Many homes have a long panel radiator under a window. It looks bare, it is hot to lean on, and it wastes the wall above it. These households need a floor-standing radiator cover with a shelf for books and ornaments. It must let the heat out, keep passing hands and legs off the panel, and come off when the radiator is bled.

It is sold flat-packed, carried home by one person and put together with a cross-head screwdriver, without glue. A drill is needed only for the wall, which is plastered masonry. Buyers want to paint, oil or wax it themselves. Rooms are dry and heated, and the radiator reaches 80 °C. Children will pull at the cover and adults will lean on it.

| Need | Target or limit |
|---|---|
| Yearly volume | 5,000 |
| Radiator to enclose | 1600 mm long over its valves, top 740 mm above the floor, front 120 mm from the wall |
| Air space around the radiator | at least 20 mm |
| Skirting to clear | square, up to 20 x 150 mm |
| Free wall, fixings included | 2000 mm long |
| Height, below the window sill | at most 950 mm |
| Reach into the room | at most 220 mm |
| Shelf depth | at least 170 mm |
| Shelf load | 150 N spread, or 200 N leaning anywhere |
| Shelf sag under either | at most 3 mm |
| Forward pull on the top edge | 150 N without tipping |
| Open share of the whole front | at least 35% |
| Gap at the floor, for air and cleaning | at least 80 mm |
| Openings above that gap | at most 70 mm wide |
| Fixings visible from the front | none |
| Carton | at most 1000 mm long and 15 kg |
| Removal for bleeding | screwdriver only, wall fixings reusable |
| Factory cost, packed | at most €45 |

The designer's answer:

**What the radiator and the people ask**

1. **The radiator sets the envelope.** Its length, 20 mm of air at each end and two 18 mm sides make 1676 mm, so I take 1690. In depth, 120 + 20 + 18 = 158 mm would do, but the shelf needs 170, so I take 190. The height comes from the top: 740 + 20 mm of air, a 58 mm support under the shelf's rear edge and a 15 mm shelf make 833 mm, so I take 840.

2. **Three loads matter.** They are 200 N leaning on the shelf's back, 150 N pulling the top forward, and a knee against the front, for which I assume 100 N on one slat. I specify higher test loads for the first two, 250 and 200 N, and 200 N for the row of books.

**A front that breathes but keeps people off the panel**

3. **Upright slats in a frame.** A perforated metal panel would add a second material and a coating to the cost. Horizontal slats would make a ladder for children. Two bays between three legs keep the rails at 758 mm, short enough for the carton.

4. **Seven slats a bay.** They are 58 mm wide at 96 mm pitch, which leaves 38 mm between slats and 62 mm beside the legs. With the 96 mm floor gap, the open share is (2 x 352 x 613 + 1516 x 96) / (1690 x 840) = 41%. Eight slats would leave under 36%, with almost nothing in hand. Six, evenly spaced, would pass, but every gap would be 59 mm; with seven, only those beside the legs are that wide.

**Bare wood at this price**

5. **Solid pine throughout.** It takes paint, oil or wax, and it leaves the factory without a finish. Fibreboard would suit only painters, and hardwood costs more. Legs, rails and the stay behind the centre leg share one 58 x 18 mm stock; the wall batten has the same size with two bevelled edges, slats are 58 x 12 and splice blocks 58 x 15. Sides and shelf are edge-glued panels. Both have their width from front to back, so they swell together.

**Joints that hide and come apart**

6. **Cam connectors, bored from behind.** Screws through the legs would show. A standard 15 mm cam sits in a pocket 13.5 mm deep, which leaves 4.5 mm of an 18 mm board. The bolt takes the tension; two dowels beside it at each rail end take shear and stop twist.

7. **Slats without fasteners.** Each stands on two dowels at either end, shut in by the rails. It is 612.5 mm long in a 613 mm opening, so it cannot hold the frame joint apart. Its 12 mm thickness leaves 3 mm of wood on each side of a 6 mm dowel. A 100 N knee at its middle gives (100 x 612.5 / 4) / (58 x 12² / 6) = 11 MPa, under half of the 24 MPa that C24 pine bears.

8. **One rail for all four places.** Every rail has the two pockets that draw the shelf down, and in the lower rails they stay empty. That costs a little boring and saves a second part, and a bay fits either way up. The 58 mm height leaves 11 mm of wood between the depth of a shelf pocket and that of the slat dowels.

**A shelf longer than its carton**

9. **Two halves, joined over the centre leg.** One 1690 mm board cannot go into a 1000 mm carton. Two splice blocks under the seam, with four screws each, keep the halves level.

10. **The wall carries the rear edge.** Held only at the front, the shelf is a lever. A 200 N lean 10 mm from the rear edge acts 162 mm behind the rail, while the bolts sit 9 mm in front of the rail's back: 200 x 162 / 9 = 3,600 N. Unless the distant sides help, that is 900 N for each of the four bolts, about what I expect one to hold in pine. A rear rail between the sides would be 1654 mm long, too long for the carton. So a 760 mm batten is screwed to the wall across the seam.

11. **15 mm is thick enough.** Between batten and side, 447 mm of rear edge is free. Taking only the rear 95 mm as a beam with E = 10,000 MPa, the sag is 200 x 447³ / (48 x 10,000 x 26,700) = 1.4 mm.

12. **Angles at the shelf's ends.** A cam bolt into the shelf above a side would sit 9 mm from the end grain and could split it. Two small steel angles per side put their screws 40 mm in.

**Tied to the wall, yet removable**

13. **Steel angles inside the sides.** Slotted plates beside the cover would be easy to reach, but they would show and might bend. A 150 N pull at one end would put 150 x 840 / 772 = 163 N on a plate 772 mm up. Over 17 mm, its 22 x 2 mm tab would see 163 x 17 / 14.7 = 189 MPa, which may bend soft steel. So a 40 x 40 x 2 mm angle, 50 mm wide, sits on the wall inside each side, above the radiator. A sheet-metal screw, sunk in the side's outer face, holds the side to it. The 200 N test pull puts 200 x 840 / 796 = 211 N on one angle. With the wall screw 14 mm from the heel, the steel sees 211 x 14 / 29 = 102 MPa.

14. **A notch for the skirting.** Each side is cut away 160 mm high and 22 mm deep. Its rear edge touches the wall, so a 20 mm notch would leave no room over a 20 x 150 mm skirting; this one clears it by 2 mm in depth.

15. **A stay behind the centre leg.** Without one, a kick at the leg's foot could open the lower joints and push it towards the radiator. A 147 mm length of leg stock lies flat on the floor behind the leg, held by two of the small angles. A screw in its far end is set for skirting of 0 to 20 mm. It only rests against the skirting or the wall, so the cover still slides forward. The stay is 18 mm high and, with 20 mm of air, needs 38 mm under the radiator.

**Making 5,000 a year**

- Legs, rails, slats, batten, stay: moulded to section, crosscut, bored in jigs. Holes stand square to the faces.
- Rails, sides: the router bores the flat-bottomed cam pockets, all from the inner face. Each side is then turned over for one stepped screw hole.
- Sides, shelf halves: sawn from panel. The router cuts the sides' notch with a 10 mm corner radius, and bores the shelf from below.
- Splice blocks: offcuts, drilled and countersunk.
- Bought: 18 cams and bolts, 76 dowels, 6 small angles, 2 wall angles, screws and 5 wall plugs.

**Putting it together**

1. Fit bolts and dowels to the legs. Screw the stay to the centre leg, and drive the screw in its end until the head is 172 mm, less the skirting's thickness, behind the leg.
2. Join each side to its outer leg, lock the cams and screw on the angles.
3. Build each bay: rail, dowels, seven slats, dowels, rail.
4. Slide both bays onto the centre leg and lock them, then add the two ends and lock those. Check the diagonals.
5. Splice the shelf. Screw the wall angles to the sides, stand the frame in place and mark the wall through the angles. Lay the shelf on, mark along its top, and take it all away.
6. Take off the wall angles. Fit the shelf's bolts, lower it on, lock its cams and screw it to the small angles.
7. Fix the batten with its top 15 mm below that line, and the wall angles at their marks.
8. Push the cover home over the batten and drive one screw through each side into its wall angle.

**Check against the brief**

| Target | Verdict |
|---|---|
| Radiator and air space | met if 38 mm is free under the radiator: 27 mm at the ends if centred, 27 mm below the batten, 52 mm in front |
| Skirting | met: 2 mm clear in depth |
| Free wall | met: 1690 mm, with all fixings inside that |
| Height | met: 840 mm |
| Reach | met: 190 mm |
| Shelf depth | met: 190 mm |
| Shelf load and sag | to be tested: 1.4 mm worked out, but a batten set low adds its error |
| Forward pull | to be tested: 102 MPa in a wall angle worked out, but the plugs' hold in the wall is not known |
| Open share | met as drawn: 41%; 39% with six slats a bay and the mesh, if that is 82% open |
| Floor gap | met: 96 mm |
| Openings | met: 62 mm at most |
| Hands and legs off the panel | missed: a child's hand can pass between the slats |
| No visible fixings | met: the wall angles are behind the outer legs, and their screws are sunk in the sides' outer faces |
| Carton | length met: longest piece 845 mm; weight not shown: contents of 11.95 kg leave 3.05 kg for the packing and the mesh, whose weights must be worked out |
| Tools, no glue | met, unless a side must be cut for pipes |
| Removal | met if a screwdriver can be turned in the 155 mm at each end: two screws out, slide forward; the batten and the wall angles stay |
| Cost | not costed: wood, fittings, mesh, work and packing must be priced against the €45 before release; served by bare pine, shared stock, one rail pattern and fittings that are standard but for the wall angles |

**Weak spots and what must change**

- A wall angle can lever on its free edge. The 200 N test pull then puts 211 x 40 / 26 = 325 N on one wall plug, and what a plug holds in plastered masonry has to be tested.
- The screws into the wall angles are driven from the cover's ends, 25 mm off the wall. Centred on 2000 mm of free wall, the cover leaves (2000 - 1690) / 2 = 155 mm at each end. If a corner or a cupboard closes that space, only a short screwdriver fits, and whether a hand can turn it there has to be tried.
- The brief doesn't give the height free under the radiator, so the 38 mm for the stay has to be checked. The stay's screw sits in end grain, and how hard a kick it bears has to be tested.
- The shelf lies 85 mm above a radiator that reaches 80 °C. Pine dries there and can shrink or cup, so a spliced shelf has to be tried over a hot radiator before release.
- A child's hand can pass between the slats, so the need to keep hands off the panel is missed. Wire mesh behind them must stop it, at some cost and weight. Openings too small for a child's fingers to reach the panel, the fastening and a carton wide enough have to be worked out. The rails alone can't hold the mesh: a 2 mm wire 613 mm long gives 2 x 613³ / (48 x 200,000 x 0.785) = 61 mm under 2 N, and the radiator is 52 mm away. One slat a bay must go to make up for the air it takes: if the mesh is 82% open, 2 x 410 x 613 x 0.82 / (1690 x 840) + 10.3% = 39% of the front stays free.
- There is no passage for pipes running along the wall; the buyer must cut one. The factory's notch must clear them instead, once the brief gives their size and height. The model below has neither the mesh nor this passage yet; both must be made before its release.

design.py (build123d, millimetres) builds the pieces and their assembly, and ends with product, the parts list, where each made piece names the folder of its shop programs. Its other words: bodies: what moves as one, the first standing still; order: each copy with the way it comes from, and how far; stands: false if it is held, hung or bolted down; mounted: what a wall, door or bench holds; carries: the load of its use; yearly: how many are made in a year; spec: the ratings, loads, sizes and flows of such a product.

FILE: design.py
"""Flat-pack pine radiator cover. Each board is built lying flat: grain along x, inner face at z = 0."""
from build123d import *


LENGTH, DEPTH, HEIGHT = 1690, 190, 840
BOARD_W = 58  # legs, rails, slats, splice blocks, wall batten and stay
FRAME_T = 18  # legs, rails, sides, wall batten and stay
SHELF_T = 15  # shelf and splice blocks
SLAT_T, SLAT_SET = 12, 5  # the slats stand between the rails, set back from their face
EDGE_R = 1
FLOOR_GAP = 96
SLATS, SLAT_PITCH = 7, 96
SLAT_PLAY = 0.5  # under the upper rail, so that no slat holds the rails apart
NOTCH_H, NOTCH_D, NOTCH_R = 160, 22, 10  # clears square skirting to 20 x 150
SPLICE_L = 160
SPLICE_YS = (55, 135)
SPLICE_GRID = (100, 30)

# Standard 15 mm cam connector for 18 mm board, with a 24 mm bolt for a 5 mm hole
CAM_D, CAM_H, CAM_POCKET, CAM_SET = 15, 13, 13.5, 24
BOLT_D, BOLT_THREAD, BOLT_SHANK, BOLT_BORE = 6, 11, 7, 8
BOLT_PILOT, BOLT_PILOT_DEPTH = 5, 12
BOLT_HEAD_D, BOLT_HEAD_H, BOLT_NECK = 6.5, 3, 3.6
SIDE_CAM_ZS = (90, 410, 730)
RAIL_TOP_CAM = 2.5 * SLAT_PITCH  # from the rail's middle, between two slats' dowels

# Standard 6 x 30 fluted dowel
DOWEL_D, DOWEL_L, DOWEL_IN_LEG, DOWEL_ROOM = 6, 30, 12, 1
DOWEL_SPREAD = 36  # at the end of a rail or slat
SIDE_DOWEL_ZS = (154, 666)

SCREW_D, SCREW_L, SCREW_CLEAR, SCREW_PILOT = 3.5, 25, 4, 2.3  # for splice blocks
SHORT_D, SHORT_L, SHORT_CLEAR, SHORT_PILOT = 3, 14, 3.6, 2.1  # for the angles
TIP_ROOM = 0.5  # a pilot runs on past its screw's tip

# Standard steel angles tie the shelf to the sides, with their screws clear of the end grain
ANGLE_L, ANGLE_W, ANGLE_T, ANGLE_HOLE = 30, 15, 2, 22
ANGLE_YS = (40, 110)  # from the side's front edge, clear of the wall angles

# Steel angles on the wall, inside the sides, hold the cover. A sheet-metal screw is sunk in each side's
# outer face and cuts its thread in the angle
WALL_ANGLE_L, WALL_ANGLE_W, WALL_ANGLE_HOLE = 40, 50, 14
COVER_SCREW_D, COVER_SCREW_L, COVER_CLEAR, COVER_PILOT = 4.8, 25, 6, 4
COVER_SINK_D, COVER_SCREW_Y = 13, 25  # the screw's distance is from the wall

# A stay on the floor keeps the centre leg off the radiator; the screw in its end is set for skirting of 0 to 20 mm
STAY_L, STAY_PILOT = 147, 3.5
STAY_ANGLE_XS = (-18, 18)

# A batten on the wall carries the shelf's rear edge across the seam; its holes guide the wall drill
BATTEN_L, BATTEN_LEAD = 760, 3
BATTEN_SCREWS, BATTEN_PITCH, BATTEN_HOLE = 3, 300, 6.5

# Standard 5 mm washer-head screws in 6 mm wall plugs
WALL_SCREW_D, WALL_HEAD_D, WALL_HEAD_H = 5, 12, 3
WALL_SCREW_L, BATTEN_SCREW_L = 40, 60
PLUG_D, PLUG_L = 6, 35

LEFT, RIGHT = HANDS = (-1, 1)
FOOT, HEAD = -1, 1
MID = FRAME_T / 2
LEG_L = HEIGHT - SHELF_T
RAIL_L = (LENGTH - 3 * BOARD_W) / 2
SIDE_W = DEPTH - FRAME_T  # a solid side stands behind each outer leg
WALL_Y = DEPTH
BAY_X = (BOARD_W + RAIL_L) / 2
LOWER_Z, UPPER_Z = RAIL_ZS = (FLOOR_GAP + BOARD_W / 2, LEG_L - BOARD_W / 2)
SLAT_L = UPPER_Z - LOWER_Z - BOARD_W - SLAT_PLAY
SLAT_Z = FLOOR_GAP + BOARD_W + SLAT_L / 2
SLAT_XS = [(i - (SLATS - 1) / 2) * SLAT_PITCH for i in range(SLATS)]
DOWEL_PAIR = (-DOWEL_SPREAD / 2, DOWEL_SPREAD / 2)
DOWEL_HOLE = DOWEL_L - DOWEL_IN_LEG + DOWEL_ROOM
SLAT_HOLE = (DOWEL_L + DOWEL_ROOM) / 2  # as deep in the slat as in the rail
DOWEL_OUT = {FOOT: SLAT_HOLE, HEAD: DOWEL_L - SLAT_HOLE}  # of a slat: each dowel is pushed home in the board below it

# A seat lies on a joint's edge, on the inner face, with its x pointing out of the board.
RAIL_END_SEATS = [Location((RAIL_L / 2, 0, 0), 0), Location((-RAIL_L / 2, 0, 0), 180)]
RAIL_TOP_SEATS = [Location((x, BOARD_W / 2, 0), 90) for x in (-RAIL_TOP_CAM, RAIL_TOP_CAM)]
RAIL_DOWEL_SEATS = [seat * Pos(0, y) for seat in RAIL_END_SEATS for y in DOWEL_PAIR]
# The seats for a slat's dowels are shifted to the middle of the slat's own thickness.
SLAT_SEATS = {end: [Location((end * SLAT_L / 2, y, MID - SLAT_T / 2), 90 - end * 90) for y in DOWEL_PAIR] for end in (FOOT, HEAD)}
RAIL_SLAT_SEATS = [Location((x + dx, -BOARD_W / 2, SLAT_SET + SLAT_T / 2 - MID), -90) for x in SLAT_XS for dx in DOWEL_PAIR]
ON_EDGE = Pos(0, 0, -MID) * Rot(0, 90, 0)  # from a seat to the middle of the edge, z outward
ON_POCKET = Pos(-CAM_SET, 0)
ANGLE_TO_SIDE = Pos(-ANGLE_HOLE, 0, ANGLE_T)
ANGLE_TO_SHELF = Pos(-ANGLE_T, 0, ANGLE_HOLE) * Rot(0, -90, 0)
WALL_ANGLE_TO_WALL = Pos(-ANGLE_T, 0, WALL_ANGLE_HOLE) * Rot(0, -90, 0)
COVER_SCREW = Pos(-COVER_SCREW_Y, 0, -FRAME_T) * Rot(180, 0, 0)  # from a wall angle to the side's outer face, z outward
STAY_END = Pos(STAY_L / 2, 0) * ON_EDGE


def side_front_seats(hand, heights):
    return [Location((z, 0, 0), -hand * 90) for z in heights]


def wall_angle_seat(hand):
    return Location((UPPER_Z, hand * SIDE_W, 0), hand * 90)


def board(length, width, thickness, centre=(0, 0)):
    """Planed stock with its four long edges eased."""
    with BuildPart() as stock:
        with BuildSketch(Plane.YZ.offset(centre[0])):
            with Locations((centre[1], -thickness / 2)):
                RectangleRounded(width, thickness, EDGE_R)
        extrude(amount=length / 2, both=True)
    return stock.part


def holes(places, diameter, depth):
    with Locations(*places):
        Hole(diameter / 2, depth)


def cam_holes(seats):
    holes([seat * ON_POCKET for seat in seats], CAM_D, CAM_POCKET)
    holes([seat * ON_EDGE for seat in seats], BOLT_BORE, CAM_SET)


def rail_joint_holes(edge):
    """A bolt between two dowels for each rail, in one edge of a leg."""
    seats = [Location((z, edge * BOARD_W / 2, 0), edge * 90) for z in RAIL_ZS]
    holes([seat * ON_EDGE for seat in seats], BOLT_PILOT, BOLT_PILOT_DEPTH)
    holes([seat * Pos(0, y) * ON_EDGE for seat in seats for y in DOWEL_PAIR], DOWEL_D, DOWEL_IN_LEG)


def make_centre_leg():
    with BuildPart() as leg:
        add(board(LEG_L, BOARD_W, FRAME_T, (LEG_L / 2, 0)))
        for edge in HANDS:
            rail_joint_holes(edge)
        holes([(FRAME_T + ANGLE_HOLE, x) for x in STAY_ANGLE_XS], SHORT_PILOT, SHORT_L - ANGLE_T + TIP_ROOM)
    return leg.part


def outer_leg(hand):
    side_y = hand * (BOARD_W / 2 - MID)
    with BuildPart() as leg:
        add(board(LEG_L, BOARD_W, FRAME_T, (LEG_L / 2, 0)))
        rail_joint_holes(-hand)
        holes([(z, side_y) for z in SIDE_CAM_ZS], BOLT_PILOT, BOLT_PILOT_DEPTH)
        holes([(z, side_y) for z in SIDE_DOWEL_ZS], DOWEL_D, DOWEL_IN_LEG)
    return leg.part


def make_left_leg():
    return outer_leg(LEFT)


def make_right_leg():
    return outer_leg(RIGHT)


def make_rail():
    """One rail serves above and below, so a bay fits either way up; below, the pockets for the shelf stay empty."""
    with BuildPart() as rail:
        add(board(RAIL_L, BOARD_W, FRAME_T))
        cam_holes(RAIL_END_SEATS + RAIL_TOP_SEATS)
        holes([seat * ON_EDGE for seat in RAIL_DOWEL_SEATS], DOWEL_D, DOWEL_HOLE)
        holes([seat * ON_EDGE for seat in RAIL_SLAT_SEATS], DOWEL_D, SLAT_HOLE)
    return rail.part


def make_slat():
    with BuildPart() as slat:
        add(board(SLAT_L, BOARD_W, SLAT_T))
        holes([seat * ON_EDGE for seat in SLAT_SEATS[FOOT] + SLAT_SEATS[HEAD]], DOWEL_D, SLAT_HOLE)
    return slat.part


def side(hand):
    # Edge-glued panel, drawn as one board
    cover_screw = wall_angle_seat(hand) * COVER_SCREW
    with BuildPart() as panel:
        add(board(LEG_L, SIDE_W, FRAME_T, (LEG_L / 2, hand * SIDE_W / 2)))
        with BuildSketch():
            with Locations((0, hand * SIDE_W)):
                RectangleRounded(2 * NOTCH_H, 2 * NOTCH_D, NOTCH_R)
        extrude(amount=-FRAME_T, mode=Mode.SUBTRACT)
        cam_holes(side_front_seats(hand, SIDE_CAM_ZS))
        holes([seat * ON_EDGE for seat in side_front_seats(hand, SIDE_DOWEL_ZS)], DOWEL_D, DOWEL_HOLE)
        holes([cover_screw], COVER_SINK_D, WALL_HEAD_H)
        holes([cover_screw], COVER_CLEAR, None)
        holes([(LEG_L - ANGLE_HOLE, hand * y) for y in ANGLE_YS], SHORT_PILOT, SHORT_L - ANGLE_T + TIP_ROOM)
    return panel.part


def make_left_side():
    return side(LEFT)


def make_right_side():
    return side(RIGHT)


def shelf(hand):
    """Half of the top, underside up, from its outer front corner to the seam."""
    # Edge-glued panel, drawn as one board
    half = LENGTH / 2
    bolts = [(half - BAY_X + x, hand * MID) for x in (-RAIL_TOP_CAM, RAIL_TOP_CAM)]
    screws = [(half - SPLICE_GRID[0] / 2, hand * (y + s * SPLICE_GRID[1] / 2)) for y in SPLICE_YS for s in (-1, 1)]
    with BuildPart() as top:
        Box(half, DEPTH, SHELF_T, align=(Align.MIN, Align.MIN if hand == RIGHT else Align.MAX, Align.MAX))
        outer_end = top.edges().group_by(Axis.X)[0].sort_by(Axis.Z)[0]
        fillet([*top.edges().filter_by(Axis.X), outer_end], EDGE_R)
        holes(bolts, BOLT_PILOT, BOLT_PILOT_DEPTH)
        holes(screws, SCREW_PILOT, SCREW_L - SHELF_T + TIP_ROOM)
        holes([(FRAME_T + ANGLE_HOLE, hand * (FRAME_T + y)) for y in ANGLE_YS], SHORT_PILOT, SHORT_L - ANGLE_T + TIP_ROOM)
    return top.part


def make_left_shelf():
    return shelf(LEFT)


def make_right_shelf():
    return shelf(RIGHT)


def make_splice_block():
    with BuildPart() as block:
        add(board(SPLICE_L, BOARD_W, SHELF_T))
        with GridLocations(*SPLICE_GRID, 2, 2):
            CounterSinkHole(SCREW_CLEAR / 2, SCREW_D, counter_sink_angle=90)
    return block.part


def make_wall_batten():
    """The wall is at z = -FRAME_T. The shelf rides up a bevel as the cover is pushed home."""
    with BuildPart() as batten:
        Box(BATTEN_L, BOARD_W, FRAME_T, align=(Align.CENTER, Align.CENTER, Align.MAX))
        chamfer(batten.edges().filter_by(Axis.X).group_by(Axis.Z)[-1], BATTEN_LEAD)
        with GridLocations(BATTEN_PITCH, 0, BATTEN_SCREWS, 1):
            Hole(BATTEN_HOLE / 2)
    return batten.part


def make_stay():
    """It lies on the floor, its top at z = 0 and the hole for its screw in the end towards the wall."""
    with BuildPart() as stay:
        add(board(STAY_L, BOARD_W, FRAME_T))
        holes([(ANGLE_HOLE - STAY_L / 2, x) for x in STAY_ANGLE_XS], SHORT_PILOT, SHORT_L - ANGLE_T + TIP_ROOM)
        holes([STAY_END], STAY_PILOT, BATTEN_SCREW_L)
    return stay.part


def bent_angle(leg_length, width):
    """One leg lies on z = 0, the other stands against x = 0."""
    with BuildPart() as angle:
        with BuildSketch(Plane.XZ) as section:
            Rectangle(leg_length, ANGLE_T, align=(Align.MAX, Align.MIN))
            Rectangle(ANGLE_T, leg_length, align=(Align.MAX, Align.MIN))
            heel, throat = section.vertices().sort_by_distance((0, 0))[:2]
            fillet(throat, ANGLE_T)
            fillet(heel, 2 * ANGLE_T)
        extrude(amount=width / 2, both=True)
    return angle.part


def make_wall_angle():
    """The side is at z = 0 and the wall at x = 0."""
    with BuildPart() as angle:
        add(bent_angle(WALL_ANGLE_L, WALL_ANGLE_W))
        holes([Pos(-COVER_SCREW_Y, 0, ANGLE_T)], COVER_PILOT, ANGLE_T)
        holes([WALL_ANGLE_TO_WALL], BATTEN_HOLE, ANGLE_T)
    return angle.part


def make_angle():
    with BuildPart() as angle:
        add(bent_angle(ANGLE_L, ANGLE_W))
        with Locations(ANGLE_TO_SIDE, ANGLE_TO_SHELF):
            CounterSinkHole(SHORT_CLEAR / 2, SHORT_D, ANGLE_T, counter_sink_angle=90)
    return angle.part


def make_cam():
    """Drawn locked, the bolt coming in along +x. Half a turn back, its open side lifts off the bolt."""
    throw, throw_angle, ramp_r, slot_h, play = 1, 220, 4.95, 4, 0.1
    recess_l, recess_w, recess_depth = 7, 1.4, 3
    with BuildPart() as cam:
        with BuildSketch():
            Circle((CAM_D - play) / 2)
        extrude(amount=-CAM_H)
        with BuildSketch(Plane.XY.offset(-CAM_H)):  # eccentric ramp and open side
            with PolarLocations(throw, 1, throw_angle):
                Circle(ramp_r)
            Rectangle(CAM_D, slot_h, align=(Align.MAX, Align.CENTER))
        extrude(amount=CAM_H - MID + BOLT_HEAD_D / 2 + 2 * play, mode=Mode.SUBTRACT)
        with BuildSketch(Plane.XY.offset(-MID)):  # way for the bolt's neck
            with Locations((0, BOLT_HEAD_D / 2)):
                Rectangle(CAM_D, CAM_D, align=(Align.CENTER, Align.MAX))
        extrude(amount=slot_h / 2, both=True, mode=Mode.SUBTRACT)
        with BuildSketch():  # cross recess
            Rectangle(recess_l, recess_w)
            Rectangle(recess_w, recess_l)
        extrude(amount=-recess_depth, mode=Mode.SUBTRACT)
    return cam.part


def make_cam_bolt():
    # The shoulder is at z = 0, the thread above it; head without its recess
    shank_r, neck_z, head_z = BOLT_SHANK / 2, CAM_D / 2 + 1 - CAM_SET, BOLT_HEAD_H - CAM_SET
    with BuildPart() as bolt:
        with BuildSketch(Plane.XZ):
            Polygon((0, BOLT_THREAD), (BOLT_D / 2, BOLT_THREAD), (BOLT_D / 2, 0), (shank_r, 0), (shank_r, neck_z),
                    (BOLT_NECK / 2, neck_z), (BOLT_NECK / 2, head_z), (BOLT_HEAD_D / 2, head_z),
                    (BOLT_HEAD_D / 2, -CAM_SET), (0, -CAM_SET), align=None)
        revolve(axis=Axis.Z)
    return bolt.part


def make_dowel():
    # Flutes left off
    with BuildPart() as dowel:
        with BuildSketch(Plane.XY.offset(DOWEL_IN_LEG)):
            Circle(DOWEL_D / 2)
        extrude(amount=-DOWEL_L)
        chamfer(dowel.edges().filter_by(GeomType.CIRCLE), 0.8)
    return dowel.part


def make_wood_screw(d, length):
    with BuildPart() as screw:
        with BuildSketch(Plane.XZ):
            Polygon((0, 0), (d, 0), (d / 2, -d / 2), (d / 2, 1.2 * d - length), (0.04 * d, -length), (0, -length), align=None)
        revolve(axis=Axis.Z)
    return screw.part


def make_wall_screw(length, d=WALL_SCREW_D):
    with BuildPart() as screw:
        Cylinder(d / 2, length, align=(Align.CENTER, Align.CENTER, Align.MAX))
        chamfer(screw.edges().sort_by(Axis.Z)[0], 0.4 * d)
        Cylinder(WALL_HEAD_D / 2, WALL_HEAD_H, align=(Align.CENTER, Align.CENTER, Align.MIN))
        fillet(screw.edges().sort_by(Axis.Z)[-1], WALL_HEAD_H - 1)
    return screw.part


def make_wall_plug():
    # Slit and barbed, drawn as a plain sleeve
    with BuildPart() as plug:
        with BuildSketch():
            Circle(PLUG_D / 2)
            Circle(0.75 * WALL_SCREW_D / 2, mode=Mode.SUBTRACT)
        extrude(amount=-PLUG_L)
    return plug.part


def place(origin, grain, inner_face):
    return Plane(origin, x_dir=grain, z_dir=inner_face).location


UP, DOWN, BACK, FRONT = (0, 0, 1), (0, 0, -1), (0, 1, 0), (0, -1, 0)
leg_at = {h: place((h * 2 * BAY_X, FRAME_T, 0), UP, BACK) for h in (LEFT, 0, RIGHT)}
side_at = {h: place((h * (LENGTH / 2 - FRAME_T), FRAME_T, 0), UP, (-h, 0, 0)) for h in HANDS}
shelf_at = {h: place((h * LENGTH / 2, 0, LEG_L), (-h, 0, 0), DOWN) for h in HANDS}
lower_at = [place((h * BAY_X, FRAME_T, LOWER_Z), (1, 0, 0), BACK) for h in HANDS]
upper_at = [place((h * BAY_X, FRAME_T, UPPER_Z), (-1, 0, 0), BACK) for h in HANDS]
bay_slats_at = {h: [place((h * BAY_X + x, SLAT_SET + SLAT_T, SLAT_Z), UP, BACK) for x in SLAT_XS] for h in HANDS}
slats_at = bay_slats_at[LEFT] + bay_slats_at[RIGHT]
splices_at = [place((0, y, LEG_L - SHELF_T), (1, 0, 0), DOWN) for y in SPLICE_YS]
wall_angles_at = [side_at[h] * wall_angle_seat(h) for h in HANDS]
angles_at = [side_at[h] * Pos(LEG_L, h * y) for h in HANDS for y in ANGLE_YS]
stay_at = place((0, FRAME_T + STAY_L / 2, FRAME_T), BACK, UP)
stay_angles_at = [place((x, FRAME_T, FRAME_T), FRONT, UP) for x in STAY_ANGLE_XS]
stay_foot_at = stay_at * STAY_END * Pos(0, 0, WALL_Y - WALL_HEAD_H - FRAME_T - STAY_L)  # set for a wall without skirting
batten_at = place((0, WALL_Y - FRAME_T, UPPER_Z), (1, 0, 0), FRONT)
batten_screws_at = [batten_at * hole for hole in GridLocations(BATTEN_PITCH, 0, BATTEN_SCREWS, 1).locations]
wall_screws_at = [at * WALL_ANGLE_TO_WALL for at in wall_angles_at]
plugs_at = [at * Pos(0, 0, -ANGLE_T) for at in wall_screws_at] + [at * Pos(0, 0, -FRAME_T) for at in batten_screws_at]
splice_screws_at = [at * hole for at in splices_at for hole in GridLocations(*SPLICE_GRID, 2, 2).locations]
cover_screws_at = [at * COVER_SCREW * Pos(0, 0, -WALL_HEAD_H) for at in wall_angles_at]


def rail_seats(seats, leg):
    """Those seats of the four rails that meet one leg."""
    placed = [at * seat for at in lower_at + upper_at for seat in seats]
    return [seat for seat in placed if abs(seat.position.X - leg_at[leg].position.X) < BOARD_W]


# Cam and dowel seats of the whole cover, by the joint that they close.
cam_seats = {("rails", h): rail_seats(RAIL_END_SEATS, h) for h in leg_at}
cam_seats |= {("side", h): [side_at[h] * s for s in side_front_seats(h, SIDE_CAM_ZS)] for h in HANDS}
cam_seats["shelf", 0] = [at * s for at in upper_at for s in RAIL_TOP_SEATS]
dowel_seats = {("rails", h): rail_seats(RAIL_DOWEL_SEATS, h) for h in leg_at}
dowel_seats |= {("side", h): [side_at[h] * s for s in side_front_seats(h, SIDE_DOWEL_ZS)] for h in HANDS}
dowel_seats |= {("slats", h, end): [at * s * Pos(out - DOWEL_IN_LEG, 0) for at in bay_slats_at[h] for s in SLAT_SEATS[end]]
                for h in HANDS for end, out in DOWEL_OUT.items()}
all_cams, all_dowels = sum(cam_seats.values(), []), sum(dowel_seats.values(), [])

if __name__ == "__main__":
    rail, slat, splice, angle = make_rail(), make_slat(), make_splice_block(), make_angle()
    wall_angle, cam, bolt, dowel, plug = make_wall_angle(), make_cam(), make_cam_bolt(), make_dowel(), make_wall_plug()
    screw, short_screw = make_wood_screw(SCREW_D, SCREW_L), make_wood_screw(SHORT_D, SHORT_L)
    wall_screw, batten_screw = make_wall_screw(WALL_SCREW_L), make_wall_screw(BATTEN_SCREW_L)
    cover_screw = make_wall_screw(COVER_SCREW_L, COVER_SCREW_D)
    assembly = Compound(children=[
        leg_at[0] * make_centre_leg(),  # Centre leg-1
        leg_at[LEFT] * make_left_leg(),  # Left leg-1
        leg_at[RIGHT] * make_right_leg(),  # Right leg-1
        side_at[LEFT] * make_left_side(),  # Left side-1
        side_at[RIGHT] * make_right_side(),  # Right side-1
        shelf_at[LEFT] * make_left_shelf(),  # Left shelf-1
        shelf_at[RIGHT] * make_right_shelf(),  # Right shelf-1
        batten_at * make_wall_batten(),  # Wall batten-1
        stay_at * make_stay(),  # Stay-1
        *[at * rail for at in lower_at + upper_at],  # Rail
        *[at * slat for at in slats_at],  # Slat
        *[at * splice for at in splices_at],  # Splice block
        *[at * wall_angle for at in wall_angles_at],  # Wall angle
        *[seat * ON_POCKET * cam for seat in all_cams],  # Cam
        *[seat * ON_EDGE * bolt for seat in all_cams],  # Cam bolt
        *[seat * ON_EDGE * dowel for seat in all_dowels],  # Dowel
        *[at * screw for at in splice_screws_at],  # Splice screw
        *[at * cover_screw for at in cover_screws_at],  # Cover screw
        *[at * angle for at in angles_at + stay_angles_at],  # Angle
        *[at * ANGLE_TO_SIDE * short_screw for at in angles_at],  # Side screw
        *[at * ANGLE_TO_SHELF * short_screw for at in angles_at],  # Shelf screw
        *[at * hole * short_screw for at in stay_angles_at for hole in (ANGLE_TO_SIDE, ANGLE_TO_SHELF)],  # Stay screw
        *[at * wall_screw for at in wall_screws_at],  # Wall screw
        *[at * batten_screw for at in batten_screws_at],  # Batten screw
        stay_foot_at * batten_screw,  # Stay foot-1
        *[at * plug for at in plugs_at],  # Wall plug
    ])


def copies(name, places):
    return [f"{name}-{i + 1}" for i in range(len(places))]


def put(names, way, travel=50):
    return {"put": names, "from": list(way), "travel": travel}


def fit_pins(joint):
    """Bolts and dowels go into the board that a joint is drawn against."""
    pins = [(f"Cam bolt-{all_cams.index(seat) + 1}", seat) for seat in cam_seats[joint]]
    pins += [(f"Dowel-{all_dowels.index(seat) + 1}", seat) for seat in dowel_seats.get(joint, [])]
    return [put([name], -seat.x_axis.direction) for name, seat in pins]


def lock_cams(joint):
    """Each cam drops over its bolt and is locked by half a turn clockwise."""
    axes = {f"Cam-{all_cams.index(seat) + 1}": (seat * ON_POCKET).z_axis for seat in cam_seats[joint]}
    return [put([name], axis.direction, 20) | {"turn": {"at": list(axis.position), "axis": list(axis.direction), "angle": 180}}
            for name, axis in axes.items()]


def bay_group(hand, word, lower, upper):
    slats = [f"Slat-{slats_at.index(at) + 1}" for at in bay_slats_at[hand]]
    feet, heads = ([f"Dowel-{all_dowels.index(seat) + 1}" for seat in dowel_seats["slats", hand, end]] for end in (FOOT, HEAD))
    return {"group": f"{word} bay", "steps": [{"put": [lower]}, put(feet, UP), put(slats, UP), put(heads, UP), put([upper], UP)]}


def end_group(hand, word):
    angles = [i + 1 for i, at in enumerate(angles_at) if at.position.X * hand > 0]
    return {"group": f"{word} end", "steps": [
        {"put": [f"{word} leg-1"]}, *fit_pins(("side", hand)), *fit_pins(("rails", hand)),
        put([f"{word} side-1"], BACK), *lock_cams(("side", hand)),
        put([f"Angle-{i}" for i in angles], (-hand, 0, 0)), put([f"Side screw-{i}" for i in angles], (-hand, 0, 0))]}

COVER_STEPS = [
    {"put": ["Centre leg-1"]}, *fit_pins(("rails", 0)),
    put(["Stay-1"], BACK), put(["Angle-5", "Angle-6"], BACK), put(["Stay screw-1", "Stay screw-3"], UP),
    put(["Stay screw-2", "Stay screw-4"], BACK), put(["Stay foot-1"], BACK, 70),
    bay_group(LEFT, "Left", "Rail-1", "Rail-3"), put(["@Left bay"], (LEFT, 0, 0)),
    bay_group(RIGHT, "Right", "Rail-2", "Rail-4"), put(["@Right bay"], (RIGHT, 0, 0)), *lock_cams(("rails", 0)),
    end_group(LEFT, "Left"), put(["@Left end"], (LEFT, 0, 0)), *lock_cams(("rails", LEFT)),
    end_group(RIGHT, "Right"), put(["@Right end"], (RIGHT, 0, 0)), *lock_cams(("rails", RIGHT)),
    {"group": "shelf", "steps": [
        {"put": ["Left shelf-1"]}, put(["Right shelf-1"], (RIGHT, 0, 0)), put(copies("Splice block", splices_at), DOWN),
        put(copies("Splice screw", splice_screws_at), DOWN), *fit_pins(("shelf", 0))]},
    put(["@shelf"], UP), *lock_cams(("shelf", 0)), put(copies("Shelf screw", angles_at), DOWN),
]
WOODEN = ["Centre leg", "Left leg", "Right leg", "Left side", "Right side", "Left shelf", "Right shelf",
          "Rail", "Slat", "Splice block", "Wall batten", "Stay"]
product = {
    "name": "Slatted pine radiator cover",
    "yearly": 5000,
    "pieces": {
        **{name: {"folder": name.lower().replace(" ", "_"), "material": "pine", "finish": "pine"} for name in WOODEN},
        "Wall angle": {"bought": "steel angle 40 x 40 x 50 x 2, with one 4 mm and one 6.5 mm hole",
                       "material": "steel DC01", "finish": "zinc steel"},
        "Cam": {"bought": "furniture cam lock 15 x 13 for 18 mm board", "material": "zinc", "finish": "zinc steel"},
        "Cam bolt": {"bought": "furniture cam bolt 6 x 35", "material": "cold-heading steel C10C", "finish": "zinc steel",
                     "threads": [{"male": True, "d": BOLT_D, "pitch": -2, "from": [0, 0, 0], "to": [0, 0, BOLT_THREAD]}]},
        "Dowel": {"bought": "fluted beech dowel 6 x 30", "material": "beech", "finish": "beech"},
        "Angle": {"bought": "steel angle bracket 30 x 30 x 15 x 2, countersunk for 3 mm screws",
                  "material": "steel DC01", "finish": "zinc steel"},
        "Splice screw": {"bought": f"WOOD {SCREW_D}x{SCREW_L}"},
        **{name: {"bought": f"WOOD {SHORT_D}x{SHORT_L}"} for name in ("Side screw", "Shelf screw", "Stay screw")},
        **{name: {"bought": f"washer-head wood screw {WALL_SCREW_D} x {length}, head {WALL_HEAD_D}",
                  "material": "cold-heading steel C10C", "finish": "zinc steel",
                  "threads": [{"male": True, "d": WALL_SCREW_D, "pitch": -2.2, "from": [0, 0, 0], "to": [0, 0, -length]}]}
           for name, length in (("Wall screw", WALL_SCREW_L), ("Batten screw", BATTEN_SCREW_L), ("Stay foot", BATTEN_SCREW_L))},
        "Cover screw": {"bought": f"washer-head sheet-metal screw {COVER_SCREW_D} x {COVER_SCREW_L}, head {WALL_HEAD_D}",
                        "material": "cold-heading steel C10C", "finish": "zinc steel",
                        "threads": [{"male": True, "d": COVER_SCREW_D, "pitch": -1.6, "from": [0, 0, 0], "to": [0, 0, -COVER_SCREW_L]}]},
        "Wall plug": {"bought": "nylon wall plug 6 x 35", "material": "PA6", "finish": "grey plastic"},
    },
    "bodies": {"cover": []},
    "order": [
        {"group": "cover", "steps": COVER_STEPS},
        {"put": copies("Wall plug", plugs_at)}, put(["Wall batten-1"], FRONT), put(copies("Batten screw", batten_screws_at), FRONT, 70),
        put(copies("Wall angle", wall_angles_at), FRONT), put(copies("Wall screw", wall_screws_at), FRONT),
        put(["@cover"], FRONT, 200), put(["Cover screw-1"], (LEFT, 0, 0)), put(["Cover screw-2"], (RIGHT, 0, 0)),
    ],
    "carries": [{"on": ["Left shelf-1", "Right shelf-1"], "newtons": 200}],  # a row of books
    # It stands on the floor, but is shallow and heavy in front, so its sides are screwed to angles on the wall.
    "stands": False,
    "mounted": ["Wall batten-1", *copies("Wall angle", wall_angles_at),
                *copies("Batten screw", batten_screws_at), *copies("Wall screw", wall_screws_at)],
    "spec": {
        "size": [LENGTH, None, HEIGHT],  # the wall fixings reach beyond DEPTH
        "grams": 11950,
        "loads": [  # a person leans on the back of the shelf, at the seam and beside the batten, or pulls at its end
            {"on": "Left shelf-1", "newtons": 250, "way": [0, 0, -1], "at": [-20, 160, HEIGHT]},
            {"on": "Right shelf-1", "newtons": 250, "way": [0, 0, -1], "at": [(BATTEN_L + LENGTH) / 4, 160, HEIGHT]},
            {"on": "Right side-1", "newtons": 200, "way": [0, -1, 0], "at": [LENGTH / 2, DEPTH / 2, UPPER_Z]},
        ],
    },
}
